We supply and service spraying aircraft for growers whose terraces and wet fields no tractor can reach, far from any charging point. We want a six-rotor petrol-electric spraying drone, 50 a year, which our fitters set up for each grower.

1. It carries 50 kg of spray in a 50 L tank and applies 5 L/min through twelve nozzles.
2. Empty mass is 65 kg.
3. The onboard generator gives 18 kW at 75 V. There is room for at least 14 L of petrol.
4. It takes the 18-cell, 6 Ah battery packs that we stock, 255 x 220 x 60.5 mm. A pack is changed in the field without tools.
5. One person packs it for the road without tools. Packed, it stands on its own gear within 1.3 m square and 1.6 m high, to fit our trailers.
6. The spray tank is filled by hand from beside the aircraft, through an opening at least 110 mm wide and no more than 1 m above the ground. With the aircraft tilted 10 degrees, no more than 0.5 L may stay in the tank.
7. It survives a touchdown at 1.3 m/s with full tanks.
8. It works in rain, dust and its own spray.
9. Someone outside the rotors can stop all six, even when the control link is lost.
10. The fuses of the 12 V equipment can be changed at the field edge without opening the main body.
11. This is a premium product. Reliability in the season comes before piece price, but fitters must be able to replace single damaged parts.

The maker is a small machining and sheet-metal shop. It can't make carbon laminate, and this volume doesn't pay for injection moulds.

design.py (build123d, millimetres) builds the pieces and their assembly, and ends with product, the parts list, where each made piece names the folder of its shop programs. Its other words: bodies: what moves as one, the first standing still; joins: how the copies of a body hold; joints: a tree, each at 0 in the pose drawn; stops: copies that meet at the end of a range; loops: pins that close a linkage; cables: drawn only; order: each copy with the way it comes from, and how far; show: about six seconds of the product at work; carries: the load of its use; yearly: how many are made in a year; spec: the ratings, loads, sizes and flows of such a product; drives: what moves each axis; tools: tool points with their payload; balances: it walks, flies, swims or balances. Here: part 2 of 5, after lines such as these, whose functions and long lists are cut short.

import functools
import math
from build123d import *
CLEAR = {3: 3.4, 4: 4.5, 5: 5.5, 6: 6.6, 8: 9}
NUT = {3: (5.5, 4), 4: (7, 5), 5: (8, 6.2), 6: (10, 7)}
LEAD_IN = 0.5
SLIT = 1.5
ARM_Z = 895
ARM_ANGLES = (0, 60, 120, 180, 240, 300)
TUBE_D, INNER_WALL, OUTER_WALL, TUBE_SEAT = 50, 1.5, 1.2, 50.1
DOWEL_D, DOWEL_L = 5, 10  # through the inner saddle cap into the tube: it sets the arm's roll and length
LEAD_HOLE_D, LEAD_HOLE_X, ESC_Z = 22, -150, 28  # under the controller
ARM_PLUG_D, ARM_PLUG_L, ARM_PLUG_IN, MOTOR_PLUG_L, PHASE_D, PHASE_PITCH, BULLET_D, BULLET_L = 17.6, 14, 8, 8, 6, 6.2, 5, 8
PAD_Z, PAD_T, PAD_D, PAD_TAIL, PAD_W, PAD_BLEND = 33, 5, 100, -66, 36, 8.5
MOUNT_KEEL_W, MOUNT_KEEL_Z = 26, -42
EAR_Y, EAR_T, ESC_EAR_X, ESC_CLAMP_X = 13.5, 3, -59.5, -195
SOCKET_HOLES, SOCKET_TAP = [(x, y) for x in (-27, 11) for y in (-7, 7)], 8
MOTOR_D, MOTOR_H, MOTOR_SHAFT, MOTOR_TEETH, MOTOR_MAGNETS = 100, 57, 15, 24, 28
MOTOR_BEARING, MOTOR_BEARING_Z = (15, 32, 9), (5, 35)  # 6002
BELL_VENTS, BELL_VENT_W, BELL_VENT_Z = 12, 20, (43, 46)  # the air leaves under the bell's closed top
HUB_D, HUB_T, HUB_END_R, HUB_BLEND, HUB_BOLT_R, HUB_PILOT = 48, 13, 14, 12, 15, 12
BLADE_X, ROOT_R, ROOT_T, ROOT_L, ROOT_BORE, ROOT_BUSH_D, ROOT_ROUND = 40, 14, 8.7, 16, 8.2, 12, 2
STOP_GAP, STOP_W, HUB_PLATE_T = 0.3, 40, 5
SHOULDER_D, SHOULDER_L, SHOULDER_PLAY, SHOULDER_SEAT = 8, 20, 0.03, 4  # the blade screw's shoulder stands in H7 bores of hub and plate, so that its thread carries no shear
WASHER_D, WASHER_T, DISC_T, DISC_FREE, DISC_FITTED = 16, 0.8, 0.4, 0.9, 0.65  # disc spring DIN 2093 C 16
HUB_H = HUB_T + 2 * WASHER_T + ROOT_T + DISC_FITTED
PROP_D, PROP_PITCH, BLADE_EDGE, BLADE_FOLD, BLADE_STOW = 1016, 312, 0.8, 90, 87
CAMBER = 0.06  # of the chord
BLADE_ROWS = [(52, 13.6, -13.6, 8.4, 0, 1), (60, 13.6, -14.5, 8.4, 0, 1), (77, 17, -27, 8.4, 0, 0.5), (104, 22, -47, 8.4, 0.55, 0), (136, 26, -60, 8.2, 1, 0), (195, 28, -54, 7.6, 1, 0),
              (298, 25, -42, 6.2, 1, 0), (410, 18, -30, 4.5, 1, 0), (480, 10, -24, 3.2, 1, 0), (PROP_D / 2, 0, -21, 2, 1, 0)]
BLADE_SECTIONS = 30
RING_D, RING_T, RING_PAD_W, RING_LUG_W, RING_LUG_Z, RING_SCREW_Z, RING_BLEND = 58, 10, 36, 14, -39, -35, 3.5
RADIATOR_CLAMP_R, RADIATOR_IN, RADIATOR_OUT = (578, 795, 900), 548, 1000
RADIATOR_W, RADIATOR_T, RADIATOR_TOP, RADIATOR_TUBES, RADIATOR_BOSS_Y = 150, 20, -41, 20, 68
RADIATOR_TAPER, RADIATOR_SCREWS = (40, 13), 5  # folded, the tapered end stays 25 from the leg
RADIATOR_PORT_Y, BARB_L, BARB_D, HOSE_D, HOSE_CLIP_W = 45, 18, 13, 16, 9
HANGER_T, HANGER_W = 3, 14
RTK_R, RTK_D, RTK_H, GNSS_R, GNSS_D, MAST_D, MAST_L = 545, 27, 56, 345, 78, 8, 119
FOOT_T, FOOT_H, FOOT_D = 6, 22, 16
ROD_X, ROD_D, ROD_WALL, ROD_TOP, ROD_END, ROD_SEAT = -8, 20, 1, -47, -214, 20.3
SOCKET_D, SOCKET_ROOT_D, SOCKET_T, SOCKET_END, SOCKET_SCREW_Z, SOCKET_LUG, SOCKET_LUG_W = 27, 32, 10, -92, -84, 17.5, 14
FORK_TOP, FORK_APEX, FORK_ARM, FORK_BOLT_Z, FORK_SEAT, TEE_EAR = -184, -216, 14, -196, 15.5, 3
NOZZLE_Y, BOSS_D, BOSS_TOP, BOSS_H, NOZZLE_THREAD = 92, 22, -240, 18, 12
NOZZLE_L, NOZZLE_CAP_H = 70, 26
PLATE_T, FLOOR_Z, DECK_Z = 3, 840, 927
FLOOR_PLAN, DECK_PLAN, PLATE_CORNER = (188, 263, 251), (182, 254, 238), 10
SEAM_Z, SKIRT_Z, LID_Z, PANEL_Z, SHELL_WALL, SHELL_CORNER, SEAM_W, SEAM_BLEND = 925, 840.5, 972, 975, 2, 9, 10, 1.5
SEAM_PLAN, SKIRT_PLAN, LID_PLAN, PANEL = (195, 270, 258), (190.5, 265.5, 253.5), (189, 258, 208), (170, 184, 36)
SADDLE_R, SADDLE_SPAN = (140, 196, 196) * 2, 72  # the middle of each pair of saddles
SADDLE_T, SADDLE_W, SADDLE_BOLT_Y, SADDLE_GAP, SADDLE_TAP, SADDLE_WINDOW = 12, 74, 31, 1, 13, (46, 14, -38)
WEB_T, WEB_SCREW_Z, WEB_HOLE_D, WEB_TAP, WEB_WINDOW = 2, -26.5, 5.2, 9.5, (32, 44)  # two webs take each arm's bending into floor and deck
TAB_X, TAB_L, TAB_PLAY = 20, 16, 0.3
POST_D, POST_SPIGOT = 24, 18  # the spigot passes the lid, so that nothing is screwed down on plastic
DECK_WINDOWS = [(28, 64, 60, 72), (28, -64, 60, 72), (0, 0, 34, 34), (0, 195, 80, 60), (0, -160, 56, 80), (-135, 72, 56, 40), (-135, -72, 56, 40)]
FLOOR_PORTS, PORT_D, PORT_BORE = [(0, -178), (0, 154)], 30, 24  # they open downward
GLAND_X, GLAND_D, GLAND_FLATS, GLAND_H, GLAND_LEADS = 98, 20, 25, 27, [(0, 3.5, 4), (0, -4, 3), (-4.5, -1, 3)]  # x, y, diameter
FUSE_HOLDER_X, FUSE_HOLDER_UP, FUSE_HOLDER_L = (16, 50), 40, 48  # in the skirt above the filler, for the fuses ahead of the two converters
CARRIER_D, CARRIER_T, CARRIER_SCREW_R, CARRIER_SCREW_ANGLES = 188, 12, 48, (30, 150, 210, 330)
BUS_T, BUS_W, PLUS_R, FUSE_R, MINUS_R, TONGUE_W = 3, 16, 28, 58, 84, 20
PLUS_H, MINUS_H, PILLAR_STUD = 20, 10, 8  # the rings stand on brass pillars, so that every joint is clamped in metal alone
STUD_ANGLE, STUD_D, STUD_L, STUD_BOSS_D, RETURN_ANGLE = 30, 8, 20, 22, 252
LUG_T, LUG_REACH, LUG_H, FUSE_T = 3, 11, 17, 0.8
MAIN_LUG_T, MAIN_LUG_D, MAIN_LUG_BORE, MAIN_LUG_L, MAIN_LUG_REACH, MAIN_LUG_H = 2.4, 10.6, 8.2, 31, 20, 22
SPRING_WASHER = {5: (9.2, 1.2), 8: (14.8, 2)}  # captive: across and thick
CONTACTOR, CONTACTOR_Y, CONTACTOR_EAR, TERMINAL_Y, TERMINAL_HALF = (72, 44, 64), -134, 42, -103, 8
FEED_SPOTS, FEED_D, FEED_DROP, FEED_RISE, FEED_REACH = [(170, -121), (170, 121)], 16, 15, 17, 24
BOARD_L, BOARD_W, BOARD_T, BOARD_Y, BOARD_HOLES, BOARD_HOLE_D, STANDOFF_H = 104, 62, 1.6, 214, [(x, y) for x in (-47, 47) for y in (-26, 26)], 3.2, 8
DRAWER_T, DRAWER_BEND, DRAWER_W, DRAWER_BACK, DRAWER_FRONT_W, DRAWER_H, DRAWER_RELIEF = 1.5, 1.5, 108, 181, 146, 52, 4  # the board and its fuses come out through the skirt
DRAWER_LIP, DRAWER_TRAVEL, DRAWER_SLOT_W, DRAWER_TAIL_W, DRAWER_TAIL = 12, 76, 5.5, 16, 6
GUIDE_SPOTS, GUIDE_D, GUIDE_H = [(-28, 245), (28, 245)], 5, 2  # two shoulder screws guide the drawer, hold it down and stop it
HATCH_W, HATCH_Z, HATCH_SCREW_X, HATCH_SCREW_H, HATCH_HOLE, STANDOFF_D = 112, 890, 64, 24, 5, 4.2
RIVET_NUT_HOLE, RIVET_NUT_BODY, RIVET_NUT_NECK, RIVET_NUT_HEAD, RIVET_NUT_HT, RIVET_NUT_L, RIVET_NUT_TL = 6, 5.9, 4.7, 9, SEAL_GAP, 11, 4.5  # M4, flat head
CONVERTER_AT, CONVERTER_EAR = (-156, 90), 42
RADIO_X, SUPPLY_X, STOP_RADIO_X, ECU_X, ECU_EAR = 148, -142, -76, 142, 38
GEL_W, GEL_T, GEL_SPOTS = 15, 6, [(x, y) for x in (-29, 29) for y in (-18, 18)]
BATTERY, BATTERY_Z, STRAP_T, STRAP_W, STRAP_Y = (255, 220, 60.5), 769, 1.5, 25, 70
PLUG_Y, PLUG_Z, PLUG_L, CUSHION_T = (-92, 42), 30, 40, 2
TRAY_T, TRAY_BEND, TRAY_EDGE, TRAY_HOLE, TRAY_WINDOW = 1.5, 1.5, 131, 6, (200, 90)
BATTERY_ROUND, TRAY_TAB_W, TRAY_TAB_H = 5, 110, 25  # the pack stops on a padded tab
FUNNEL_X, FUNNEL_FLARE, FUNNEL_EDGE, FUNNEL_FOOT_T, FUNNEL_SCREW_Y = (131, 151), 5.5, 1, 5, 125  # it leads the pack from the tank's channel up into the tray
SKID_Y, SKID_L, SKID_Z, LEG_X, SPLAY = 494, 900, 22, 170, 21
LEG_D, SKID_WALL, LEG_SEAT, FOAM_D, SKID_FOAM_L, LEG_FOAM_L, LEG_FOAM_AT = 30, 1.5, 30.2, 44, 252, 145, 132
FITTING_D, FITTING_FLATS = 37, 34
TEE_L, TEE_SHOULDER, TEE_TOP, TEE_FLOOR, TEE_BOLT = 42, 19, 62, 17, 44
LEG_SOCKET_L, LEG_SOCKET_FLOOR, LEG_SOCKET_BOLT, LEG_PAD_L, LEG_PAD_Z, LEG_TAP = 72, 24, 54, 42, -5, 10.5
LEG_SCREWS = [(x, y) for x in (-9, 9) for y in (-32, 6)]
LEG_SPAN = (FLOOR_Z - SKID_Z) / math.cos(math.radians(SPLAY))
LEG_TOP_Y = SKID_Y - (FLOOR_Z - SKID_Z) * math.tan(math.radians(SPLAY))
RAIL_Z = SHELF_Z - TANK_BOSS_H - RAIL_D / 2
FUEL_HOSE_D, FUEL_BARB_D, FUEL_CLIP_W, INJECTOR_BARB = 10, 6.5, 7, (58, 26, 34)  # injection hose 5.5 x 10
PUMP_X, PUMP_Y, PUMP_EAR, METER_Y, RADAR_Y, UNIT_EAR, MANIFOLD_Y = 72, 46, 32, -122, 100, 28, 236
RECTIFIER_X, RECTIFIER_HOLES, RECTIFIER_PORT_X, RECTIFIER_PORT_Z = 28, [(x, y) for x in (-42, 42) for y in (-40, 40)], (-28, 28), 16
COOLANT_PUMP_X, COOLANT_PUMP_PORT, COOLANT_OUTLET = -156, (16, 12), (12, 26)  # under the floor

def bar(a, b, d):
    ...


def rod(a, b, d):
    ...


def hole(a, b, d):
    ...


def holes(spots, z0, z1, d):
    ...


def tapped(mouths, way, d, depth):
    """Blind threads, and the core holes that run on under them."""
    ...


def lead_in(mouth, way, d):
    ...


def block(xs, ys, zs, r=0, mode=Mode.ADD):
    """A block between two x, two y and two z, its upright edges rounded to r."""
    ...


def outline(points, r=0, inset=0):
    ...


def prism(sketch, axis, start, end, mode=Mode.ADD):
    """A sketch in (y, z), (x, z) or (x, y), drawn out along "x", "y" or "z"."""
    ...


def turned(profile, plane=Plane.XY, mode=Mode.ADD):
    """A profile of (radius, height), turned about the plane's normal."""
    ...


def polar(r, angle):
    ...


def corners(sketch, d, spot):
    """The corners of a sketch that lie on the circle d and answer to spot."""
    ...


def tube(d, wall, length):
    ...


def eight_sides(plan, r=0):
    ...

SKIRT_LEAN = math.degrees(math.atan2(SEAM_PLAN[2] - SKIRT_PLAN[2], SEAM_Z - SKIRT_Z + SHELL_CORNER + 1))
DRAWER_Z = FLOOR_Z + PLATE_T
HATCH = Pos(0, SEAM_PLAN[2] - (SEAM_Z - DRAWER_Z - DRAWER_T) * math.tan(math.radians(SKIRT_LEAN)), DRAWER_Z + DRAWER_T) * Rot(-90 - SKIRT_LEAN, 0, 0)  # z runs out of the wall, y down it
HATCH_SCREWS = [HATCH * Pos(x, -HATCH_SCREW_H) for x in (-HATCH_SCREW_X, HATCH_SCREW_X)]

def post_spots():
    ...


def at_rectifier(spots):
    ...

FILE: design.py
def ball_bearing(bore, outside, width):
    a, b = bore / 2 + 0.16 * (outside - bore), outside / 2 - 0.14 * (outside - bore)
    with BuildPart() as bearing:
        turned([(bore / 2, 0), (a, 0), (a, 0.6), (b, 0.6), (b, 0), (outside / 2, 0), (outside / 2, width), (b, width), (b, width - 0.6), (a, width - 0.6), (a, width), (bore / 2, width)])
    return bearing.part


def hub_bolts():
    return [polar(HUB_BOLT_R, 45 + 90 * k) for k in range(4)]


def make_motor_bell():
    r, shaft, (low, high) = MOTOR_D / 2, MOTOR_SHAFT / 2 - 0.02, MOTOR_BEARING_Z
    seat = high + MOTOR_BEARING[2] + 0.1
    with BuildPart() as bell:
        turned([(0, 1), (10, 1), (10, low - 0.1), (shaft, low - 0.1), (shaft, seat), (10, seat), (10, 46), (22, 46), (24, 50), (r - 3, 46.5), (r - 3, 10), (r, 10),
                (r, 49), (r - 1.5, 50.5), (HUB_D / 2, MOTOR_H), (HUB_PILOT / 2 - 0.03, MOTOR_H), (HUB_PILOT / 2 - 0.03, MOTOR_H + 3), (HUB_PILOT / 2 - 0.5, MOTOR_H + 3.5), (0, MOTOR_H + 3.5)])
        holes(hub_bolts(), MOTOR_H - 9, MOTOR_H, 4)
        with BuildSketch(mode=Mode.PRIVATE) as vents:
            with PolarLocations(r - 2, BELL_VENTS):
                Rectangle(6, BELL_VENT_W)
        prism(vents.sketch, "z", *BELL_VENT_Z, Mode.SUBTRACT)
    return bell.part


def magnet_ring(inner, outer, count, z0, z1):
    with BuildSketch(mode=Mode.PRIVATE) as ring:
        Circle(outer)
        Circle(inner, mode=Mode.SUBTRACT)
        with PolarLocations(inner, count):
            Rectangle(2 * (outer - inner) - 1.2, 2, mode=Mode.SUBTRACT)
    prism(ring.sketch, "z", z0, z1)


def make_motor_magnets():
    with BuildPart() as magnets:
        magnet_ring(43.8, MOTOR_D / 2 - 3, MOTOR_MAGNETS, 15, 41)
    return magnets.part


def make_speed_controller():
    inner, outer, half_w, top = ESC_CLAMP_X + 9, PAD_TAIL - 2, 27, 56
    with BuildPart() as box:
        prism(outline([(inner, ESC_Z), (outer, ESC_Z), (outer, top - 10), (outer - 14, top), (inner + 8, top), (inner, top - 8)], 3), "y", -half_w, half_w)
        with Locations(*[(inner + 40 + 6 * k, 0, top) for k in range(11)]):
            Box(3, 2 * half_w, 12, mode=Mode.SUBTRACT)
        block((ESC_CLAMP_X - 6, ESC_EAR_X + 6), (-PAD_W / 2, PAD_W / 2), (PAD_Z, PAD_Z + EAR_T), 3)
        holes([(x, y) for x in (ESC_CLAMP_X, ESC_EAR_X) for y in (-EAR_Y, EAR_Y)], PAD_Z, PAD_Z + EAR_T, CLEAR[4])
        prism(Pos(LEAD_HOLE_X, 0) * plug_key(0.1), "z", ESC_Z, ESC_Z + ARM_PLUG_IN, Mode.SUBTRACT)
        add(bullets(outer, PAD_Z + EAR_T), mode=Mode.SUBTRACT)
    return box.part


def plug_key(play=0):
    with BuildSketch(mode=Mode.PRIVATE) as key:
        Circle(ARM_PLUG_D / 2 - 2 + play)
        with Locations((ARM_PLUG_D / 2 - 3.5 + play, 0)):
            Rectangle(ARM_PLUG_D, ARM_PLUG_D, align=(Align.MIN, Align.CENTER), mode=Mode.SUBTRACT)
    return key.sketch


def make_arm_plug():
    """From the controller's underside; it passes the lead hole, the tubes and the hinge."""
    with BuildPart() as body:
        rod((0, 0, -ARM_PLUG_L), (0, 0, 0), ARM_PLUG_D)
        prism(plug_key(), "z", 0, ARM_PLUG_IN)
    return body.part


def bullets(x, z):
    """The motor plug's three poles, in the controller's face."""
    return [bar((x - BULLET_L, y, z + PHASE_D / 2 + 1), (x, y, z + PHASE_D / 2 + 1), BULLET_D) for y in (-PHASE_PITCH, 0, PHASE_PITCH)]


def make_motor_plug():
    """From the controller's outer face, along +x; one bevelled edge is its key."""
    half_w, high = 1.5 * PHASE_PITCH + 0.5, PHASE_D + 2
    with BuildPart() as body:
        prism(outline([(-half_w, 0), (half_w, 0), (half_w, high - 2), (half_w - 2, high), (-half_w, high)], 1), "x", 0, MOTOR_PLUG_L)
        add(bullets(0, 0))
    return body.part


def make_controller_boot():
    """Down from the controller's underside: it lines the tube's lead hole, which squeezes it."""
    bore, r = LEAD_HOLE_D / 2 - 2, LEAD_HOLE_D / 2 + 0.6
    with BuildPart() as boot:
        turned([(bore, 0), (r, 0), (r, 9), (r - 1, 10), (bore, 10)])
    return boot.part


def make_tip_lamp():
    spigot = TUBE_D / 2 - OUTER_WALL - 0.1
    with BuildPart() as lamp:
        turned([(0, -12), (spigot - 1, -12), (spigot, -11), (spigot, 0), (24, 0), (24, 6), (21, 14), (10, 17), (8, 14), (0, 14)])
        with Locations((0, 0, 14)):
            with PolarLocations(19, 14):
                Box(14, 2.4, 12, mode=Mode.SUBTRACT)
    return lamp.part


# Hub and blades, from the top of the motor
def hub_outline():
    with BuildSketch(mode=Mode.PRIVATE) as plan:
        Circle(HUB_D / 2)
        SlotCenterToCenter(2 * BLADE_X, 2 * HUB_END_R)
        fillet(corners(plan, HUB_D, lambda v: abs(abs(v.Y) - HUB_END_R) < 0.01), HUB_BLEND)
    return plan.sketch


BLADE_SPOTS = [(-BLADE_X, 0), (BLADE_X, 0)]
STOP_X = BLADE_X - ROOT_R - STOP_GAP


def make_hub():
    with BuildPart() as hub:
        with BuildSketch() as plan:
            right = [(STOP_X, -STOP_W / 2), (BLADE_X + HUB_END_R, -HUB_END_R + 2), (BLADE_X + HUB_END_R, HUB_END_R - 2), (STOP_X, STOP_W / 2)]
            add(outline(right + [(-x, -y) for x, y in right]))
            fillet([v for v in plan.vertices() if abs(v.X) > BLADE_X], HUB_END_R - 2)
        extrude(amount=HUB_T)
        block((-STOP_X, STOP_X), (-STOP_W / 2, STOP_W / 2), (HUB_T, HUB_H))
        holes(hub_bolts(), 0, HUB_H, CLEAR[4])
        holes(BLADE_SPOTS, 0, HUB_T, 6)
        holes(BLADE_SPOTS, HUB_T - SHOULDER_SEAT, HUB_T, SHOULDER_D)
        for x, y in BLADE_SPOTS:
            lead_in((x, y, HUB_T), (0, 0, -1), SHOULDER_D)
        hole((0, 0, 0), (0, 0, HUB_H), HUB_PILOT)
        lead_in((0, 0, 0), (0, 0, 1), HUB_PILOT)
    return hub.part


def make_hub_plate():
    with BuildPart() as plate:
        prism(hub_outline(), "z", 0, HUB_PLATE_T)
        holes(hub_bolts(), 0, HUB_PLATE_T, CLEAR[4])
        holes(BLADE_SPOTS, 0, HUB_PLATE_T, SHOULDER_D)
        hole((0, 0, 0), (0, 0, HUB_PLATE_T), HUB_PILOT)
    return plate.part


def mean_line(y, r, lead, trail, share):
    """The height of a blade's middle surface: its pitch and its camber."""
    return share * (y * PROP_PITCH / (2 * math.pi * r) + 4 * CAMBER * (lead - y) * (y - trail) / (lead - trail))


def blade_rows():
    """Rows, closest at the root, on curves through the given ones that never overshoot them."""
    rates = [[(v - u) / (b[0] - a[0]) for u, v in zip(a, b)] for a, b in zip(BLADE_ROWS, BLADE_ROWS[1:])]
    slopes = [rates[0], *([2 * p * q / (p + q) if p * q > 0 else 0 for p, q in zip(a, b)] for a, b in zip(rates, rates[1:])), rates[-1]]
    for i in range(BLADE_SECTIONS):
        r = BLADE_ROWS[0][0] + (BLADE_ROWS[-1][0] - BLADE_ROWS[0][0]) * (i / (BLADE_SECTIONS - 1)) ** 1.4
        k = sum(row[0] < r for row in BLADE_ROWS[1:-1])
        h = BLADE_ROWS[k + 1][0] - BLADE_ROWS[k][0]
        t = (r - BLADE_ROWS[k][0]) / h
        yield [(1 + 2 * t) * (1 - t) ** 2 * a + t * (1 - t) ** 2 * h * p + t * t * (3 - 2 * t) * b + t * t * (t - 1) * h * q for a, b, p, q in zip(*BLADE_ROWS[k:k + 2], *slopes[k:k + 2])]


def aerofoil(r, lead, trail, thick, share, full, sense):
    """The section at radius r: a round nose and a blunt tail, which fill out toward the root."""
    def point(u, side):
        y = lead + (trail - lead) * u
        wing = 1.3 * math.sqrt(u) * (1 - u) * (thick - BLADE_EDGE / 3)
        shank = (thick - BLADE_EDGE) / 2 * (1 - (2 * u - 1) ** 4) ** 0.5
        return Vector(r - BLADE_X, sense * y, mean_line(y, r, lead, trail, share) + side * (wing + full * (shank - wing) + BLADE_EDGE / 2 * u))

    steps = [(1 - math.cos(math.pi * k / 9)) / 2 for k in range(1, 10)]
    points = [point(u, 1) for u in steps[::-1]] + [point(0, 0)] + [point(u, -1) for u in steps]
    return Wire([Edge.make_spline(points, parameters=list(range(len(points)))), Edge.make_line(points[-1], points[0])])


def blade(sense):
    """Carbon laminate, solid at the root; about its pivot, half way up the root; sense 1 turns anticlockwise."""
    with BuildPart() as part:
        with BuildSketch(mode=Mode.PRIVATE) as root:
            Circle(ROOT_R)
            Rectangle(ROOT_L, 2 * ROOT_R, align=(Align.MIN, Align.CENTER))
        prism(root.sketch, "z", -ROOT_T / 2, ROOT_T / 2)
        fillet([e for e in part.edges().filter_by(Axis.Z, reverse=True) if e.center().X < ROOT_L - 1], ROOT_ROUND)
        add(Solid.make_loft([aerofoil(*row, sense) for row in blade_rows()]))
        hole((0, 0, -ROOT_T), (0, 0, ROOT_T), ROOT_BUSH_D)
    return part.part


def make_blade_bush():
    with BuildPart() as bush:
        tube(ROOT_BUSH_D, (ROOT_BUSH_D - ROOT_BORE + 0.1) / 2, ROOT_T)
    return bush.part


def make_anticlockwise_blade():
    return blade(1)


def make_clockwise_blade():
    return blade(-1)


def make_blade_screw():
    r = (SHOULDER_D - SHOULDER_PLAY) / 2
    with BuildPart() as screw:  # ISO 7379 8 f9 x 20, M6
        turned([(0, -11), (2.4, -11), (3, -10.4), (3, -2.6), (2.3, -2.6), (2.3, 0), (r, 0), (r, SHOULDER_L), (6.5, SHOULDER_L), (6.5, SHOULDER_L + 5), (6, SHOULDER_L + 5.5), (0, SHOULDER_L + 5.5)])
        with BuildSketch(Plane.XY.offset(SHOULDER_L + 5.5)):
            RegularPolygon(2, 6, major_radius=False)
        extrude(amount=-3.3, mode=Mode.SUBTRACT)
    return screw.part


def make_blade_washer():
    with BuildPart() as washer:
        tube(WASHER_D, (WASHER_D - ROOT_BORE) / 2, WASHER_T)
    return washer.part


def make_blade_spring():
    """Unloaded; the hub plate presses it down to DISC_FITTED."""
    with BuildPart() as disc:
        turned([(WASHER_D / 2, 0), (WASHER_D / 2, DISC_T), (ROOT_BORE / 2, DISC_FREE), (ROOT_BORE / 2, DISC_FREE - DISC_T)])
    return disc.part


# Antennas, from the pad of a ring clamp
def make_antenna_foot():
    with BuildPart() as foot:
        with BuildSketch():
            SlotOverall(RING_PAD_W, FOOT_D + 2, rotation=90)
        extrude(amount=FOOT_T)
        turned([(0, 0), (FOOT_D / 2, 0), (FOOT_D / 2, FOOT_T), (FOOT_D / 2 - 1, FOOT_H), (0, FOOT_H)])
        hole((0, 0, FOOT_T), (0, 0, FOOT_H), MAST_D + 0.3)
        lead_in((0, 0, FOOT_H), (0, 0, -1), MAST_D + 0.3)
        holes([(0, y) for y in (-EAR_Y, EAR_Y)], 0, FOOT_T, CLEAR[4])
    return foot.part


def make_mast():
    with BuildPart() as mast:
        rod((0, 0, 0), (0, 0, MAST_L), MAST_D)
    return mast.part


def make_gnss_antenna():
    r = GNSS_D / 2
    with BuildPart() as puck:
        turned([(MAST_D / 2 + 0.05, -10), (7, -10), (9, 0), (r - 6, 2), (r, 7), (r, 12), (r - 3, 16), (r - 14, 19), (0, 20), (0, 0), (MAST_D / 2 + 0.05, 0)])
    return puck.part


def make_rtk_antenna():
    r, stub = RTK_D / 2, FOOT_T - FOOT_H
    with BuildPart() as helix:
        turned([(0, stub + 1), (MAST_D / 2, stub + 1), (MAST_D / 2, 0), (r - 3, 0), (r + 1, 5), (r + 1, 12), (r, 13), (r - 0.5, RTK_H - 3), (r - 3, RTK_H), (0, RTK_H)])
    return helix.part


def make_whip_antenna():
    with BuildPart() as whip:
        turned([(0, -9), (3, -9), (3, 0), (6, 0), (6, 22), (4.8, 28), (4, 108), (2.5, 111), (0, 111)])
    return whip.part


# Radiator, about the middle of the aircraft on its arm's axis
def make_radiator():
    half_w, low, end_tank, rail = RADIATOR_W / 2, RADIATOR_TOP - RADIATOR_T, 24, 13
    pitch = (RADIATOR_W - 2 * rail) / RADIATOR_TUBES
    with BuildPart() as radiator:
        prism(outline([(RADIATOR_IN, -half_w), (RADIATOR_OUT - 14, -half_w), (RADIATOR_OUT, 20 - half_w), (RADIATOR_OUT, half_w - 20), (RADIATOR_OUT - 14, half_w), (RADIATOR_IN, half_w)], 4), "z", low, RADIATOR_TOP)
        with BuildSketch(Plane.XY.offset(low)):
            with Locations(((RADIATOR_IN + RADIATOR_OUT) / 2, 0)):
                with GridLocations(0, pitch, 1, RADIATOR_TUBES):
                    Rectangle(RADIATOR_OUT - RADIATOR_IN - 2 * end_tank, pitch / 2)
        extrude(amount=RADIATOR_T, mode=Mode.SUBTRACT)
        prism(outline([(RADIATOR_OUT - RADIATOR_TAPER[0], low), (RADIATOR_OUT, low), (RADIATOR_OUT, low + RADIATOR_TAPER[1])]), "y", -half_w, half_w, Mode.SUBTRACT)
        frame = [RADIATOR_IN + end_tank + (RADIATOR_OUT - RADIATOR_IN - 3 * end_tank) * k / (RADIATOR_SCREWS - 1) for k in range(RADIATOR_SCREWS)]
        add([bar((x, side * (half_w - 1), low + RADIATOR_T / 2), (x, side * (half_w + 2), low + RADIATOR_T / 2), 6) for x in frame for side in (-1, 1)])  # screws of its frame
        add([bar((x, y, RADIATOR_TOP - 1), (x, y, -PAD_Z - HANGER_T), 12) for x, y in radiator_bosses()])
        holes(radiator_bosses(), -PAD_Z - HANGER_T - 10, -PAD_Z, 4)
        add([bar((RADIATOR_IN + 1, y, RADIATOR_TOP - RADIATOR_T / 2), (RADIATOR_IN - BARB_L, y, RADIATOR_TOP - RADIATOR_T / 2), BARB_D) for y in (-RADIATOR_PORT_Y, RADIATOR_PORT_Y)])
    return radiator.part


def radiator_bosses():
    return [(x, y) for x in RADIATOR_CLAMP_R for y in (-RADIATOR_BOSS_Y, RADIATOR_BOSS_Y)]


def ear_clip(hose_d, barb_d, width):
    """Back from the end of a barb along z; it is drawn with the end of the hose that it squeezes"""
    with BuildPart() as clip:
        tube(hose_d + 1.4, (hose_d + 1.4 - barb_d) / 2, width)
        block((hose_d / 2, hose_d / 2 + 3.5), (-3, 3), (1, width - 1), 1)
    return clip.part


def make_hose_clip():
    return ear_clip(HOSE_D, BARB_D, HOSE_CLIP_W)


def make_fuel_clip():
    return ear_clip(FUEL_HOSE_D, FUEL_BARB_D, FUEL_CLIP_W)


def make_radiator_hanger():
    with BuildPart() as hanger:
        with BuildSketch():
            SlotCenterToCenter(2 * RADIATOR_BOSS_Y, HANGER_W, rotation=90)
        extrude(amount=HANGER_T)
        holes([(0, side * y) for y in (EAR_Y, RADIATOR_BOSS_Y) for side in (-1, 1)], 0, HANGER_T, CLEAR[4])
    return hanger.part


# Spray bar
def make_rod_socket():
    under, lug_w = MOUNT_KEEL_Z - SOCKET_T, SOCKET_LUG_W
    spots = [(x - ROD_X, y) for x, y in SOCKET_HOLES]
    with BuildPart() as socket:
        block((min(spots)[0] - 7, max(spots)[0] + 7), (-SOCKET_ROOT_D / 2 - 1, SOCKET_ROOT_D / 2 + 1), (under, MOUNT_KEEL_Z), 5)
        turned([(0, under), (SOCKET_ROOT_D / 2, under), (SOCKET_D / 2, SOCKET_SCREW_Z + 10), (SOCKET_D / 2, SOCKET_END), (0, SOCKET_END)])
        block((-lug_w / 2, lug_w / 2), (0, -SOCKET_LUG - 5), (SOCKET_END, SOCKET_SCREW_Z + 8))
        hole((0, 0, ROD_TOP), (0, 0, SOCKET_END), ROD_SEAT)
        lead_in((0, 0, SOCKET_END), (0, 0, 1), ROD_SEAT)
        block((-SLIT / 2, SLIT / 2), (0, -SOCKET_D), (SOCKET_END, under - 10), mode=Mode.SUBTRACT)
        hole((-lug_w, -SOCKET_LUG, SOCKET_SCREW_Z), (lug_w, -SOCKET_LUG, SOCKET_SCREW_Z), CLEAR[3])
        holes(spots, under, MOUNT_KEEL_Z, CLEAR[4])
    return socket.part


def make_drop_rod():
    with BuildPart() as drop:
        tube(ROD_D, ROD_WALL, ROD_TOP - ROD_END)
        hole((-ROD_D, 0, FORK_BOLT_Z - ROD_END), (ROD_D, 0, FORK_BOLT_Z - ROD_END), CLEAR[3])
    return drop.part


def make_fork():
    boss_low = BOSS_TOP - BOSS_H
    with BuildPart() as fork:
        prism(outline([(-NOZZLE_Y, boss_low + 2), (0, FORK_APEX - FORK_ARM + 4), (NOZZLE_Y, boss_low + 2), (NOZZLE_Y, boss_low + 1 + FORK_ARM), (0, FORK_APEX + 8), (-NOZZLE_Y, boss_low + 1 + FORK_ARM)]), "x", -FORK_ARM / 2, FORK_ARM / 2)
        chamfer([e for e in fork.edges() if e.length > NOZZLE_Y], 2)
        turned([(0, FORK_APEX - FORK_ARM), (SOCKET_D / 2 - 3, FORK_APEX - FORK_ARM), (SOCKET_D / 2, FORK_APEX - FORK_ARM + 3), (SOCKET_D / 2, FORK_TOP), (0, FORK_TOP)])
        rod((-FORK_SEAT, 0, FORK_BOLT_Z), (FORK_SEAT, 0, FORK_BOLT_Z), 10)
        add([bar((0, y, boss_low), (0, y, BOSS_TOP + 4), BOSS_D) for y in (-NOZZLE_Y, NOZZLE_Y)])
        holes([(0, -NOZZLE_Y), (0, NOZZLE_Y)], BOSS_TOP, BOSS_TOP + 10, BOSS_D - 4)
        holes([(0, -NOZZLE_Y), (0, NOZZLE_Y)], boss_low, BOSS_TOP, NOZZLE_THREAD + 0.4)
        hole((0, 0, FORK_TOP), (0, 0, ROD_END), ROD_SEAT)
        lead_in((0, 0, FORK_TOP), (0, 0, -1), ROD_SEAT)
        hole((-SOCKET_D, 0, FORK_BOLT_Z), (SOCKET_D, 0, FORK_BOLT_Z), CLEAR[3])
    return fork.part


def make_hose_tee():
    """Push-in three-way piece for 8 mm tube, about its fixing hole; it lies on x = 0."""
    with BuildPart() as tee:
        rod((-7, 0, 6), (-7, 0, 24), 13)
        rod((-7, -19, 11), (-7, 19, 11), 13.4)
        block((-TEE_EAR, 0), (-5, 5), (-5, 8))
        hole((-10, 0, 0), (0, 0, 0), CLEAR[3])
        hole((-20, 0, 0), (-TEE_EAR, 0, 0), 7)
        hole((-7, 0, 11), (-7, 0, 24), 5)
        hole((-7, -19, 11), (-7, 19, 11), 5.4)
    return tee.part


def make_nozzle_body():
    """From the underside of the fork; the anti-drip valve points along +y."""
    valve = -36
    with BuildPart() as nozzle:
        turned([(0, BOSS_H + 8), (NOZZLE_THREAD / 2, BOSS_H + 8), (NOZZLE_THREAD / 2, 0), (10.5, 0), (10.5, -8), (8.5, -10), (8.5, -50), (10, -51), (10, -NOZZLE_L), (0, -NOZZLE_L)])
        turned([(0, 0), (8, 0), (8, 13), (11.5, 13), (11.5, 25), (7.5, 26), (7, 33), (0, 33)], Plane((0, 0, valve), z_dir=(0, 1, 0)))
        hole((0, 0, BOSS_H + 8), (0, 0, -NOZZLE_L), 5)
    return nozzle.part


def make_nozzle_cap():
    with BuildPart() as cap:
        turned([(0.8, 0), (10, 0), (10, 10), (13, 10), (13, -6), (10, -10), (6, -11), (5, 10 - NOZZLE_CAP_H), (0.8, 10 - NOZZLE_CAP_H)])
        with Locations((-14, 0, 2), (14, 0, 2)):
            Box(5, 4, 14)
    return cap.part


def make_nozzle_inlet():
    with BuildPart() as inlet:
        turned([(NOZZLE_THREAD / 2, 0), (8, 0), (8, 10), (6, 11), (6, 14), (7.5, 14), (7.5, 16), (2.5, 16), (2.5, 9), (NOZZLE_THREAD / 2, 9)])
    return inlet.part


# Centre body
SADDLE_X = (-SADDLE_SPAN / 2, SADDLE_SPAN / 2)


def at_saddles(xs, y):
    """These places on both sides of each arm, about the middle of its saddles."""
    return [Rot(0, 0, a) * Pos(r + x, side * y) for a, r in zip(ARM_ANGLES, SADDLE_R) for x in xs for side in (-1, 1)]


def saddle_bolts():
    return [tuple(spot.position)[:2] for spot in at_saddles(SADDLE_X, SADDLE_BOLT_Y)]


def tab_slots():
    with BuildSketch(mode=Mode.PRIVATE) as slots:
        with Locations(*at_saddles((-TAB_X, TAB_X), (SADDLE_W + WEB_T) / 2)):
            Rectangle(TAB_L + TAB_PLAY, WEB_T + 2 * TAB_PLAY)
    return slots.sketch


def tray_bolts():
    """The tray hangs on the four saddle screws that lie over its flanges."""
    return [(x, y) for x, y in saddle_bolts() if abs(x) < BATTERY[0] / 2 and BATTERY[1] / 2 < abs(y) < TRAY_EDGE]


def leg_screws():
    return [(sx * LEG_X + x, sy * (LEG_TOP_Y + y)) for sx in (-1, 1) for sy in (-1, 1) for x, y in LEG_SCREWS]


def carrier_screws():
    return [polar(CARRIER_SCREW_R, a) for a in CARRIER_SCREW_ANGLES]


CONVERTER_SCREWS = [(CONVERTER_AT[0], CONVERTER_AT[1] + y) for y in (-CONVERTER_EAR, CONVERTER_EAR)]
CONTACTOR_SCREWS = [(x, CONTACTOR_Y) for x in (-CONTACTOR_EAR, CONTACTOR_EAR)]
FUNNEL_SCREWS = [(sum(FUNNEL_X) / 2, y) for y in (-FUNNEL_SCREW_Y, FUNNEL_SCREW_Y)]


def floor_threads():
    """Diameter: places."""
    hung = [(x, y) for x in (-UNIT_EAR, UNIT_EAR) for y in (-MANIFOLD_Y, MANIFOLD_Y)] + [(COOLANT_PUMP_X, y) for y in (-UNIT_EAR, UNIT_EAR)]
    return {3: CONVERTER_SCREWS + CONTACTOR_SCREWS + hung, 4: GUIDE_SPOTS + FUNNEL_SCREWS}


def make_floor_plate():
    with BuildPart() as plate:
        prism(eight_sides(FLOOR_PLAN, PLATE_CORNER), "z", 0, PLATE_T)
        holes(saddle_bolts() + leg_screws(), 0, PLATE_T, CLEAR[5])
        holes(FLOOR_PORTS, 0, PLATE_T, PORT_D)
        holes(carrier_screws(), 0, PLATE_T, CLEAR[4])
        holes(FEED_SPOTS, 0, PLATE_T, FEED_D + 0.5)
        for d, spots in floor_threads().items():
            holes(spots, 0, PLATE_T, d)
        prism(tab_slots(), "z", 0, PLATE_T, Mode.SUBTRACT)
    return plate.part

def make_deck():
    with BuildPart() as deck:
        with BuildSketch():
            add(eight_sides(DECK_PLAN, PLATE_CORNER))
            for x, y, length, width in DECK_WINDOWS:
                with Locations((x, y)):
                    RectangleRounded(length, width, PLATE_CORNER, mode=Mode.SUBTRACT)
        extrude(amount=PLATE_T)
        holes(saddle_bolts(), 0, PLATE_T, CLEAR[5])
        holes(post_spots(), 0, PLATE_T, CLEAR[8])
        holes(at_rectifier(RECTIFIER_HOLES), 0, PLATE_T, CLEAR[4])
        prism(tab_slots(), "z", 0, PLATE_T, Mode.SUBTRACT)
    return deck.part


SADDLE_FOOT, CAP_TOP = FLOOR_Z + PLATE_T - ARM_Z, DECK_Z - ARM_Z


def make_saddle():
    width, height, z = SADDLE_WINDOW
    with BuildPart() as saddle:
        block((-SADDLE_T / 2, SADDLE_T / 2), (-SADDLE_W / 2, SADDLE_W / 2), (SADDLE_FOOT, -SADDLE_GAP / 2))
        hole((-SADDLE_T, 0, 0), (SADDLE_T, 0, 0), TUBE_D)
        with BuildSketch(Plane.YZ):
            with Locations((0, z)):
                SlotOverall(width, height)
        extrude(amount=SADDLE_T, both=True, mode=Mode.SUBTRACT)
        for face, way in ((SADDLE_FOOT, 1), (-SADDLE_GAP / 2, -1)):
            tapped([(0, y, face) for y in (-SADDLE_BOLT_Y, SADDLE_BOLT_Y)], (0, 0, way), 5, SADDLE_TAP)
        for side in (-1, 1):
            tapped([(0, side * SADDLE_W / 2, WEB_SCREW_Z)], (0, -side, 0), 5, WEB_TAP)
    return saddle.part


WEB_HOLES = [(x, WEB_SCREW_Z) for x in SADDLE_X]


def make_root_web():
    """It lies flat, x along the arm and y up. It stands clear of the deck, which must draw the caps down."""
    half, low, high, nose = (SADDLE_SPAN + SADDLE_T) / 2, SADDLE_FOOT + TAB_PLAY, CAP_TOP - SADDLE_GAP / 2, LEAD_IN
    with BuildPart() as web:
        with BuildSketch():
            add(outline([(-half, low), (half, low), (half, WEB_SCREW_Z + 16), (TAB_X + TAB_L / 2 + 4, high), (-TAB_X - TAB_L / 2 - 4, high), (-half, WEB_SCREW_Z + 16)]))
            for root, end in ((low, SADDLE_FOOT - PLATE_T + 0.2), (high, CAP_TOP + PLATE_T - 0.2)):
                shoulder, w = end - math.copysign(nose, end), TAB_L / 2
                with Locations((-TAB_X, 0), (TAB_X, 0)):
                    add(outline([(-w, root), (w, root), (w, shoulder), (w - nose, end), (nose - w, end), (-w, shoulder)]))
            with Locations((0, (low + high) / 2)):
                SlotOverall(max(WEB_WINDOW), min(WEB_WINDOW), rotation=90, mode=Mode.SUBTRACT)
        extrude(amount=WEB_T)
        holes(WEB_HOLES, 0, WEB_T, WEB_HOLE_D)
    return web.part


def make_saddle_cap():
    with BuildPart() as cap:
        block((-SADDLE_T / 2, SADDLE_T / 2), (-SADDLE_W / 2, SADDLE_W / 2), (SADDLE_GAP / 2, CAP_TOP))
        hole((-SADDLE_T, 0, 0), (SADDLE_T, 0, 0), TUBE_D)
        holes([(0, -SADDLE_BOLT_Y), (0, SADDLE_BOLT_Y)], 0, CAP_TOP, CLEAR[5])
        hole((0, 0, 0), (0, 0, CAP_TOP), DOWEL_D)
        lead_in((0, 0, CAP_TOP), (0, 0, -1), DOWEL_D)
    return cap.part


def make_dowel():
    r = DOWEL_D / 2
    with BuildPart() as dowel:
        turned([(0, 0), (r - 0.5, 0), (r, 0.5), (r, DOWEL_L - 0.5), (r - 0.5, DOWEL_L), (0, DOWEL_L)])
    return dowel.part


POST_L = PANEL_Z - DECK_Z - PLATE_T


def make_engine_post():
    r, shoulder = POST_D / 2, POST_L - SHELL_WALL
    with BuildPart() as post:
        turned([(4, 0), (r - LEAD_IN, 0), (r, LEAD_IN), (r, shoulder - LEAD_IN), (r - LEAD_IN, shoulder), (POST_SPIGOT / 2, shoulder), (POST_SPIGOT / 2, POST_L - LEAD_IN),
                (POST_SPIGOT / 2 - LEAD_IN, POST_L), (4, POST_L)])
    return post.part


def bus_spots(r):
    return [polar(r, a) for a in ARM_ANGLES]


def minus_spots():
    return bus_spots(MINUS_R) + [polar(MINUS_R, RETURN_ANGLE)]


def pillar_spots():
    return bus_spots(PLUS_R) + bus_spots(FUSE_R) + minus_spots()


def make_bus_carrier():
    with BuildPart() as carrier:
        rod((0, 0, 0), (0, 0, CARRIER_T), CARRIER_D)
        holes(carrier_screws(), 0, CARRIER_T, CLEAR[4])
        tapped([(x, y, CARRIER_T) for x, y in pillar_spots()], (0, 0, -1), 5, PILLAR_STUD + 0.5)
    return carrier.part


def make_plus_ring():
    """Its tongue reaches over the minus ring to the contactor."""
    with BuildPart() as ring:
        with BuildSketch() as plan:
            Circle(PLUS_R + BUS_W / 2)
            Rectangle(TONGUE_W, TERMINAL_HALF - TERMINAL_Y, align=(Align.CENTER, Align.MAX))
            fillet(plan.vertices().filter_by(lambda v: v.Y < -1), 3)
            Circle(PLUS_R - BUS_W / 2, mode=Mode.SUBTRACT)
        extrude(amount=BUS_T)
        holes(bus_spots(PLUS_R), 0, BUS_T, CLEAR[5])
        holes([(0, TERMINAL_Y)], 0, BUS_T, CLEAR[8])
    return ring.part


STUD_SPOT = polar(MINUS_R, STUD_ANGLE)


def make_minus_ring():
    with BuildPart() as ring:
        tube(2 * MINUS_R + BUS_W, BUS_W, BUS_T)
        rod((*STUD_SPOT, 0), (*STUD_SPOT, BUS_T), STUD_BOSS_D)
        holes(minus_spots(), 0, BUS_T, CLEAR[5])
        holes([STUD_SPOT], 0, BUS_T, STUD_D)
    return ring.part


def hexagon(flats, z0, z1):
    with BuildSketch(mode=Mode.PRIVATE) as section:
        RegularPolygon(flats / 2, 6, major_radius=False)
    prism(section.sketch, "z", z0, z1)


def pillar_tap(height):
    return min(height - 1.5, 10)


def pillar(height):
    with BuildPart() as part:
        hexagon(NUT[5][0], 0, height)
        turned([(0, -PILLAR_STUD), (2, -PILLAR_STUD), (2.5, 0.5 - PILLAR_STUD), (2.5, -1.2), (1.9, -1.2), (1.9, 0), (0, 0)])
        hole((0, 0, height), (0, 0, height - pillar_tap(height)), 5)
    return part.part


def make_plus_pillar():
    return pillar(PLUS_H)


def make_minus_pillar():
    return pillar(MINUS_H)


def make_bus_stud():
    r = STUD_D / 2
    with BuildPart() as stud:
        turned([(0, 0), (r, 0), (r, STUD_L - 0.6), (r - 0.6, STUD_L), (0, STUD_L)])
    return stud.part


def washer_screw(d, length):
    """From the underside of its captive spring washer."""
    (across, thick), screw = SPRING_WASHER[d], make_screw(d, length)
    with BuildPart() as both:
        add(Pos(0, 0, thick) * screw)
        rod((0, 0, 0), (0, 0, thick), across)
    return both.part


def make_terminal_screw():
    return washer_screw(5, 12)


def make_contactor_screw():
    return washer_screw(8, 16)


def make_terminal_nut():
    across, thick = SPRING_WASHER[STUD_D]
    with BuildPart() as nut:
        rod((0, 0, 0), (0, 0, thick), across)
        hexagon(13, thick, thick + 6.8)
        hole((0, 0, 0), (0, 0, thick + 6.8), STUD_D)
    return nut.part


def make_arm_fuse():
    """From its inner hole."""
    span = FUSE_R - PLUS_R
    with BuildPart() as fuse:
        block((-6, span + 6), (-6, 6), (0, FUSE_T), 2)
        block((span / 2 - 6.5, span / 2 + 6.5), (-6, 6), (0, 7), 1)
        holes([(0, 0), (span, 0)], 0, FUSE_T, CLEAR[5])
    return fuse.part


def upright_lug(stud, thick, reach, barrel, bore, height):
    with BuildPart() as lug:
        block((-stud, reach), (-stud, stud), (0, thick), 2)
        turned([(0, 0), (barrel / 2, 0), (barrel / 2, height), (bore / 2, height), (bore / 2, height - 1), (0, height - 1)], Plane((reach, 0, 0)))
        hole((0, 0, 0), (0, 0, thick), stud + 0.4)
    return lug.part


def make_cable_lug():
    return upright_lug(5, LUG_T, LUG_REACH, 7.5, 4.5, LUG_H)


def make_rectifier_lug():
    return upright_lug(STUD_D, MAIN_LUG_T, MAIN_LUG_REACH, MAIN_LUG_D, MAIN_LUG_BORE, MAIN_LUG_H)


def make_battery_lug():
    r = MAIN_LUG_D / 2
    with BuildPart() as lug:
        block((-STUD_D, MAIN_LUG_L - 14), (-STUD_D, STUD_D), (0, MAIN_LUG_T), 4)
        rod((MAIN_LUG_L - 15, 0, r), (MAIN_LUG_L, 0, r), MAIN_LUG_D)
        hole((MAIN_LUG_L - 1, 0, r), (MAIN_LUG_L, 0, r), MAIN_LUG_BORE)
        hole((0, 0, 0), (0, 0, MAIN_LUG_T), STUD_D + 0.4)
    return lug.part


TERMINAL_H = CARRIER_T + PLUS_H


def make_contactor():
    case, y = module(*CONTACTOR, CONTACTOR_EAR), TERMINAL_Y - CONTACTOR_Y
    with BuildPart() as unit:
        add(case)
        block((-TONGUE_W / 2 - 2, TONGUE_W / 2 + 2), (0, y + TERMINAL_HALF), (0, TERMINAL_H), 3)
        hole((0, y, TERMINAL_H), (0, y, TERMINAL_H - 14), 8)
    return unit.part


FEED_THREAD = PLATE_T + 10


def make_feed_through():
    """From the floor's underside; the cable leaves along +x."""
    with BuildPart() as body:
        turned([(0, -FEED_DROP - 9), (10, -FEED_DROP - 9), (10, -2), (12, -2), (12, 0), (FEED_D / 2, 0), (FEED_D / 2, FEED_THREAD), (0, FEED_THREAD)])
        rod((0, 0, -FEED_DROP), (FEED_REACH, 0, -FEED_DROP), 16)
    return body.part


def make_feed_through_head():
    """From the top of the floor; it swivels on its nut."""
    with BuildPart() as head:
        hexagon(22, 0, 8)
        rod((0, 0, 8), (0, 0, FEED_RISE + 9), 20)
        rod((0, 0, FEED_RISE), (FEED_REACH, 0, FEED_RISE), 16)
        hole((0, 0, 0), (0, 0, FEED_THREAD - PLATE_T + 1), FEED_D)
    return head.part


def make_floor_grommet():
    """In a plate that reaches down from z = 0."""
    bore, neck, flange, low = PORT_BORE / 2, PORT_D / 2, PORT_D / 2 + 3, -PLATE_T
    with BuildPart() as ring:
        turned([(bore, 1), (bore + 1, 2), (flange - 1, 2), (flange, 0), (neck, 0), (neck, low), (neck + 1.2, low), (neck - 1, low - 2), (bore + 1, low - 2), (bore, low - 1)])
    return ring.part


def make_gland():
    r = GLAND_D / 2
    with BuildPart() as gland:
        turned([(0, -8), (r, -8), (r, 0), (r, GLAND_H - 8), (r + 2, GLAND_H - 8), (r + 2, GLAND_H - 5), (r - 1, GLAND_H), (0, GLAND_H)])
        hexagon(GLAND_FLATS, 0, 6.5)
        hexagon(GLAND_FLATS, 10, GLAND_H - 8)
        add([bar((x, y, -8), (x, y, GLAND_H), d) for x, y, d in GLAND_LEADS], mode=Mode.SUBTRACT)
    return gland.part


def make_fuse_holder():
    """From the skirt's outer face; its cap points out along z."""
    r = GLAND_D / 2
    with BuildPart() as holder:
        turned([(0, -FUSE_HOLDER_L), (r - 2, -FUSE_HOLDER_L), (r - 2, -12), (r, -12), (r, 0), (r + 3, 0), (r + 3, 4), (r + 1, 5), (r + 1, 14), (r, 15), (0, 15)])
    return holder.part


def make_gland_nut():
    with BuildPart() as nut:
        hexagon(24, 0, 3)
        hole((0, 0, 0), (0, 0, 3), GLAND_D)
    return nut.part


def make_auxiliary_board():
    with BuildPart() as board:
        block((-BOARD_L / 2, BOARD_L / 2), (-BOARD_W / 2, BOARD_W / 2), (0, BOARD_T))
        holes(BOARD_HOLES, 0, BOARD_T, BOARD_HOLE_D)
    return board.part


DRAWER_CORNER = HATCH.position.Y + RIVET_NUT_HT / math.cos(math.radians(SKIRT_LEAN))


def drawer_tails():
    """They carry the slots on behind the board."""
    with BuildSketch(mode=Mode.PRIVATE) as tails:
        with Locations(*[(x, y - DRAWER_TRAVEL / 2 - DRAWER_TAIL) for x, y in GUIDE_SPOTS]):
            SlotOverall(DRAWER_TRAVEL + DRAWER_TAIL, DRAWER_TAIL_W, rotation=90)
    return tails.sketch


def drawer_slots():
    with BuildSketch(mode=Mode.PRIVATE) as slots:
        with Locations(*[(x, y - DRAWER_TRAVEL / 2) for x, y in GUIDE_SPOTS]):
            SlotCenterToCenter(DRAWER_TRAVEL, DRAWER_SLOT_W, rotation=90)
    return slots.sketch


def make_board_drawer():
    """It lies on z = 0, about the middle of the aircraft; its front stands on the heads of the rivet nuts, and ends in a lip to pull by."""
    lean = math.radians(SKIRT_LEAN)
    up, out = Vector(math.sin(lean), math.cos(lean)), Vector(math.cos(lean), -math.sin(lean))
    inner = Vector(DRAWER_CORNER, DRAWER_T)
    outer, top = inner + Vector(math.tan(math.pi / 4 - lean / 2), -1) * DRAWER_T, inner + up * (DRAWER_H + DRAWER_T)
    under, tip = top + (out - up) * DRAWER_T, top + out * DRAWER_LIP
    with BuildPart() as drawer:
        with BuildSketch(Plane.YZ) as section:
            add(outline([(DRAWER_BACK, 0), *((v.X, v.Y) for v in (outer, under, tip - up * DRAWER_T, tip, top, inner)), (DRAWER_BACK, DRAWER_T)]))
            for corner, r in ((outer, DRAWER_BEND + DRAWER_T), (inner, DRAWER_BEND), (top, DRAWER_BEND + DRAWER_T), (under, DRAWER_BEND)):
                fillet([v for v in section.vertices() if (Vector(v) - corner).length < 0.01], r)
        extrude(amount=DRAWER_FRONT_W / 2, both=True)
        for side in (-1, 1):
            block((side * DRAWER_W / 2, side * DRAWER_FRONT_W), (DRAWER_BACK, SEAM_PLAN[2] + SEAM_W), (0, DRAWER_T + DRAWER_RELIEF), mode=Mode.SUBTRACT)
        prism(drawer_tails(), "z", 0, DRAWER_T)
        prism(drawer_slots(), "z", 0, DRAWER_T, Mode.SUBTRACT)
        holes([(x, BOARD_Y + y) for x, y in BOARD_HOLES], 0, DRAWER_T, STANDOFF_D)
        add([Pos(0, 0, -DRAWER_Z) * spot * bar((0, 0, 0), (0, 0, 2 * DRAWER_T), HATCH_HOLE) for spot in HATCH_SCREWS], mode=Mode.SUBTRACT)
    return drawer.part


def make_guide_screw():
    with BuildPart() as screw:
        turned([(0, -PLATE_T), (1.6, -PLATE_T), (2, 0.4 - PLATE_T), (2, 0), (GUIDE_D / 2, 0), (GUIDE_D / 2, GUIDE_H), (5, GUIDE_H), (5, GUIDE_H + 1.5), (0, GUIDE_H + 1.5)])
        with BuildSketch(Plane.XY.offset(GUIDE_H + 1.5)):
            RegularPolygon(1, 6, major_radius=False)
        extrude(amount=-2, mode=Mode.SUBTRACT)
    return screw.part


def make_standoff():
    with BuildPart() as standoff:
        tube(STANDOFF_D, (STANDOFF_D - 3) / 2, STANDOFF_H)
    return standoff.part


def make_rivet_nut():
    """Before it is set; its head lies on z = 0."""
    body, end = RIVET_NUT_BODY / 2, RIVET_NUT_HT - RIVET_NUT_L
    with BuildPart() as nut:
        turned([(2, end), (body - 0.4, end), (body, end + 0.4), (body, 0), (RIVET_NUT_HEAD / 2, 0), (RIVET_NUT_HEAD / 2, RIVET_NUT_HT), (RIVET_NUT_NECK / 2, RIVET_NUT_HT),
                (RIVET_NUT_NECK / 2, end + RIVET_NUT_TL), (2, end + RIVET_NUT_TL)])
    return nut.part


def module(length, width, height, ear=0, fins=0, screw=3):
    """A cased unit that stands on z = 0, with two ears along x and fins on top if it has them."""
    with BuildPart() as unit:
        block((-length / 2, length / 2), (-width / 2, width / 2), (0, height), 4)
        chamfer(unit.faces().sort_by(Axis.Z)[-1].edges(), 1.5)
        if fins:
            with Locations(*[(0, width * (k + 1 - (fins + 1) / 2) / (fins + 2), height) for k in range(fins)]):
                Box(length, width / (2 * fins + 4), height / 2, mode=Mode.SUBTRACT)
        if ear:
            block((-ear - 6, ear + 6), (-7, 7), (0, EAR_T), 3)
            holes([(-ear, 0), (ear, 0)], 0, EAR_T, CLEAR[screw])
    return unit.part


def make_converter():
    return module(72, 50, 32, CONVERTER_EAR, 7)


def make_flight_controller():
    return module(78, 56, 20)


def make_radio():
    return module(50, 36, 14)


def make_avionics_supply():
    return module(50, 36, 14)


def make_stop_receiver():
    return module(40, 30, 14)


def make_damping_pad():
    with BuildPart() as pad:
        block((-GEL_W / 2, GEL_W / 2), (-GEL_W / 2, GEL_W / 2), (0, GEL_T), 2)
    return pad.part


def make_engine_controller():
    return module(64, 44, 34, ECU_EAR, 5, 4)


def make_height_radar():
    return module(44, 60, 20, UNIT_EAR)


def make_stop_switch():
    with BuildPart() as switch:
        block((-6.5, 6.5), (-6, 6), (-SHELL_WALL - 12, -SHELL_WALL))
        rod((0, 0, -SHELL_WALL), (0, 0, 6), 6)
        rod((0, 0, 5), (1.2, 0, 16), 2.6)
    return switch.part


def make_panel_nut():
    with BuildPart() as nut:
        hexagon(9, 0, 2)
        hole((0, 0, 0), (0, 0, 2), 6)
    return nut.part


TRAY_HALF, TRAY_END = BATTERY[1] / 2 + CUSHION_T, -BATTERY[0] / 2 - CUSHION_T


def make_battery_tray():
    """About the middle of the face that carries the battery."""
    top, wall = FLOOR_Z - BATTERY_Z, TRAY_HALF + TRAY_T
    with BuildPart() as tray:
        with BuildSketch(Plane.YZ) as section:
            right = [(wall, -TRAY_T), (wall, top - TRAY_T), (TRAY_EDGE, top - TRAY_T), (TRAY_EDGE, top), (TRAY_HALF, top), (TRAY_HALF, 0)]
            add(outline(right + [(-y, z) for y, z in right[::-1]]))
            for (y, z), r in zip(right, (TRAY_BEND + TRAY_T, TRAY_BEND, 0, 0, TRAY_BEND + TRAY_T, TRAY_BEND)):
                if r:
                    fillet([v for v in section.vertices() if abs(abs(v.X) - y) + abs(v.Y - z) < 0.01], r)
        extrude(amount=BATTERY[0] / 2, both=True)
        with BuildSketch(mode=Mode.PRIVATE) as tab:
            add(outline([(-BATTERY[0] / 2, 0), (TRAY_END, 0), (TRAY_END, TRAY_TAB_H), (TRAY_END - TRAY_T, TRAY_TAB_H), (TRAY_END - TRAY_T, -TRAY_T), (-BATTERY[0] / 2, -TRAY_T)]))
            for x, z, r in ((TRAY_END, 0, TRAY_BEND), (TRAY_END - TRAY_T, -TRAY_T, TRAY_BEND + TRAY_T)):
                fillet([v for v in tab.vertices() if abs(v.X - x) + abs(v.Y - z) < 0.01], r)
        prism(tab.sketch, "y", -TRAY_TAB_W / 2, TRAY_TAB_W / 2)
        holes(tray_bolts(), top - TRAY_T, top, TRAY_HOLE)
        block((-TRAY_WINDOW[0] / 2, TRAY_WINDOW[0] / 2), (-TRAY_WINDOW[1] / 2, TRAY_WINDOW[1] / 2), (-TRAY_T, 0), PLATE_CORNER, Mode.SUBTRACT)
    return tray.part


def make_battery_cushion():
    with BuildPart() as cushion:
        with BuildSketch():
            RectangleRounded(BATTERY[0], BATTERY[1], PLATE_CORNER)
            RectangleRounded(*TRAY_WINDOW, PLATE_CORNER, mode=Mode.SUBTRACT)
        extrude(amount=CUSHION_T)
    return cushion.part


def make_side_cushion():
    with BuildPart() as cushion:
        with BuildSketch():
            RectangleRounded(BATTERY[0], BATTERY[2] - 2 * CUSHION_T, PLATE_CORNER)
        extrude(amount=CUSHION_T)
    return cushion.part


def make_end_cushion():
    with BuildPart() as cushion:
        with BuildSketch():
            RectangleRounded(TRAY_TAB_H - 2 * CUSHION_T, TRAY_TAB_W - 2 * CUSHION_T, CUSHION_T)
        extrude(amount=CUSHION_T)
    return cushion.part


def make_battery_funnel():
    """From the face that carries the battery; its feet stand under the floor."""
    top, side = FLOOR_Z - BATTERY_Z - CUSHION_T, BATTERY[1] / 2 + 0.5

    def channel(more, high):
        with BuildSketch(mode=Mode.PRIVATE) as section:
            add(outline([(-side - more, -more), (side + more, -more), (side + more, high), (-side - more, high)]))
            fillet(section.vertices().group_by(Axis.Y)[0], BATTERY_ROUND + more)
        return section.sketch

    with BuildPart() as funnel:
        prism(channel(FUNNEL_FLARE + FUNNEL_EDGE, top), "x", *FUNNEL_X)
        block(FUNNEL_X, (-FUNNEL_SCREW_Y - 7, FUNNEL_SCREW_Y + 7), (top - FUNNEL_FOOT_T, top), 3)
        loft([Plane.YZ.offset(x) * channel(more, top + 1) for x, more in zip(FUNNEL_X, (0, FUNNEL_FLARE))], ruled=True, mode=Mode.SUBTRACT)
        holes(FUNNEL_SCREWS, top - FUNNEL_FOOT_T, top, CLEAR[4])
    return funnel.part


def make_battery():
    with BuildPart() as pack:
        Box(*BATTERY, align=(Align.CENTER, Align.CENTER, Align.MIN))
        fillet(pack.edges(), BATTERY_ROUND)
    return pack.part


def make_battery_plug():
    with BuildPart() as plug:
        turned([(0, 0), (8.5, 0), (8.5, 18), (7.5, 18), (7.5, 19), (8.5, 19), (8.5, PLUG_L - 6), (6.5, PLUG_L), (0, PLUG_L)])
    return plug.part


def make_battery_strap():
    x, top = BATTERY[0] / 2, CUSHION_T + BATTERY[2]
    with BuildPart() as strap:
        prism(outline([(-x - STRAP_T, -TRAY_T - STRAP_T), (x + STRAP_T, -TRAY_T - STRAP_T), (x + STRAP_T, top + STRAP_T), (-x - STRAP_T, top + STRAP_T)], STRAP_T), "y", -STRAP_W / 2, STRAP_W / 2)
        block((-x, x), (-STRAP_W, STRAP_W), (-TRAY_T, top), mode=Mode.SUBTRACT)
    return strap.part


# Landing gear: z runs up the leg, x along the skid
def flatted_round():
    with BuildSketch(mode=Mode.PRIVATE) as section:
        Circle(FITTING_D / 2)
        Rectangle(2 * FITTING_D, FITTING_FLATS, mode=Mode.INTERSECT)
    return section.sketch


SOCKET_FACE = Rot(-SPLAY, 0, 0)  # the floor plate, as a leg sees it


def make_leg_socket():
    with BuildPart() as socket:
        prism(flatted_round(), "z", -LEG_SOCKET_L, LEG_PAD_Z)
        with BuildSketch(Plane.XY.offset(LEG_PAD_Z)) as pad:
            add(flatted_round())
            Rectangle(FITTING_D, LEG_PAD_L, align=(Align.CENTER, Align.MAX))
            fillet(pad.vertices().group_by(Axis.Y)[0], 5)
        extrude(amount=LEG_PAD_L)
        split(bisect_by=Plane(SOCKET_FACE), keep=Keep.BOTTOM)
        hole((0, 0, -LEG_SOCKET_L), (0, 0, -LEG_SOCKET_FLOOR), LEG_SEAT)
        lead_in((0, 0, -LEG_SOCKET_L), (0, 0, 1), LEG_SEAT)
        hole((0, -FITTING_D, -LEG_SOCKET_BOLT), (0, FITTING_D, -LEG_SOCKET_BOLT), CLEAR[4])
        tapped([(SOCKET_FACE * Pos(x, y)).position for x, y in LEG_SCREWS], -Plane(SOCKET_FACE).z_dir, 5, LEG_TAP)
    return socket.part


def make_skid_tee():
    with BuildPart() as tee:
        with BuildSketch(mode=Mode.PRIVATE) as side:
            Circle(FITTING_D / 2)
            Rectangle(FITTING_D, TEE_SHOULDER, align=(Align.CENTER, Align.MIN))
            Rectangle(FITTING_FLATS, 2 * TEE_TOP, mode=Mode.INTERSECT)
        prism(side.sketch, "x", -TEE_L / 2, TEE_L / 2)
        prism(flatted_round(), "z", TEE_SHOULDER, TEE_TOP)
        hole((-TEE_L, 0, 0), (TEE_L, 0, 0), LEG_SEAT)
        hole((0, 0, TEE_FLOOR), (0, 0, TEE_TOP), LEG_SEAT)
        for mouth, way in (((-TEE_L / 2, 0, 0), (1, 0, 0)), ((TEE_L / 2, 0, 0), (-1, 0, 0)), ((0, 0, TEE_TOP), (0, 0, -1))):
            lead_in(mouth, way, LEG_SEAT)
        add([bar((0, -FITTING_D, z), (0, FITTING_D, z), CLEAR[4]) for z in (0, TEE_BOLT)], mode=Mode.SUBTRACT)
    return tee.part


RAIL_AT = (RAIL_Z - SKID_Z) / math.cos(math.radians(SPLAY))  # up the leg from the skid
RAIL_CLAMP_Y = SKID_Y - (RAIL_Z - SKID_Z) * math.tan(math.radians(SPLAY))
LEG_L = LEG_SPAN - LEG_SOCKET_FLOOR - TEE_FLOOR
# Cross holes: diameter, way, places. The rail clamp's bolt lies along x, where neither tube bends
LEG_BOLTS = [(CLEAR[4], (0, 1, 0), [z - TEE_FLOOR for z in (TEE_BOLT, LEG_SPAN - LEG_SOCKET_BOLT)]), (CLEAR[5], (1, 0, 0), [RAIL_AT - TEE_FLOOR])]
SKID_BOLTS = [(CLEAR[4], (0, 1, 0), [SKID_L / 2 - LEG_X, SKID_L / 2 + LEG_X])]
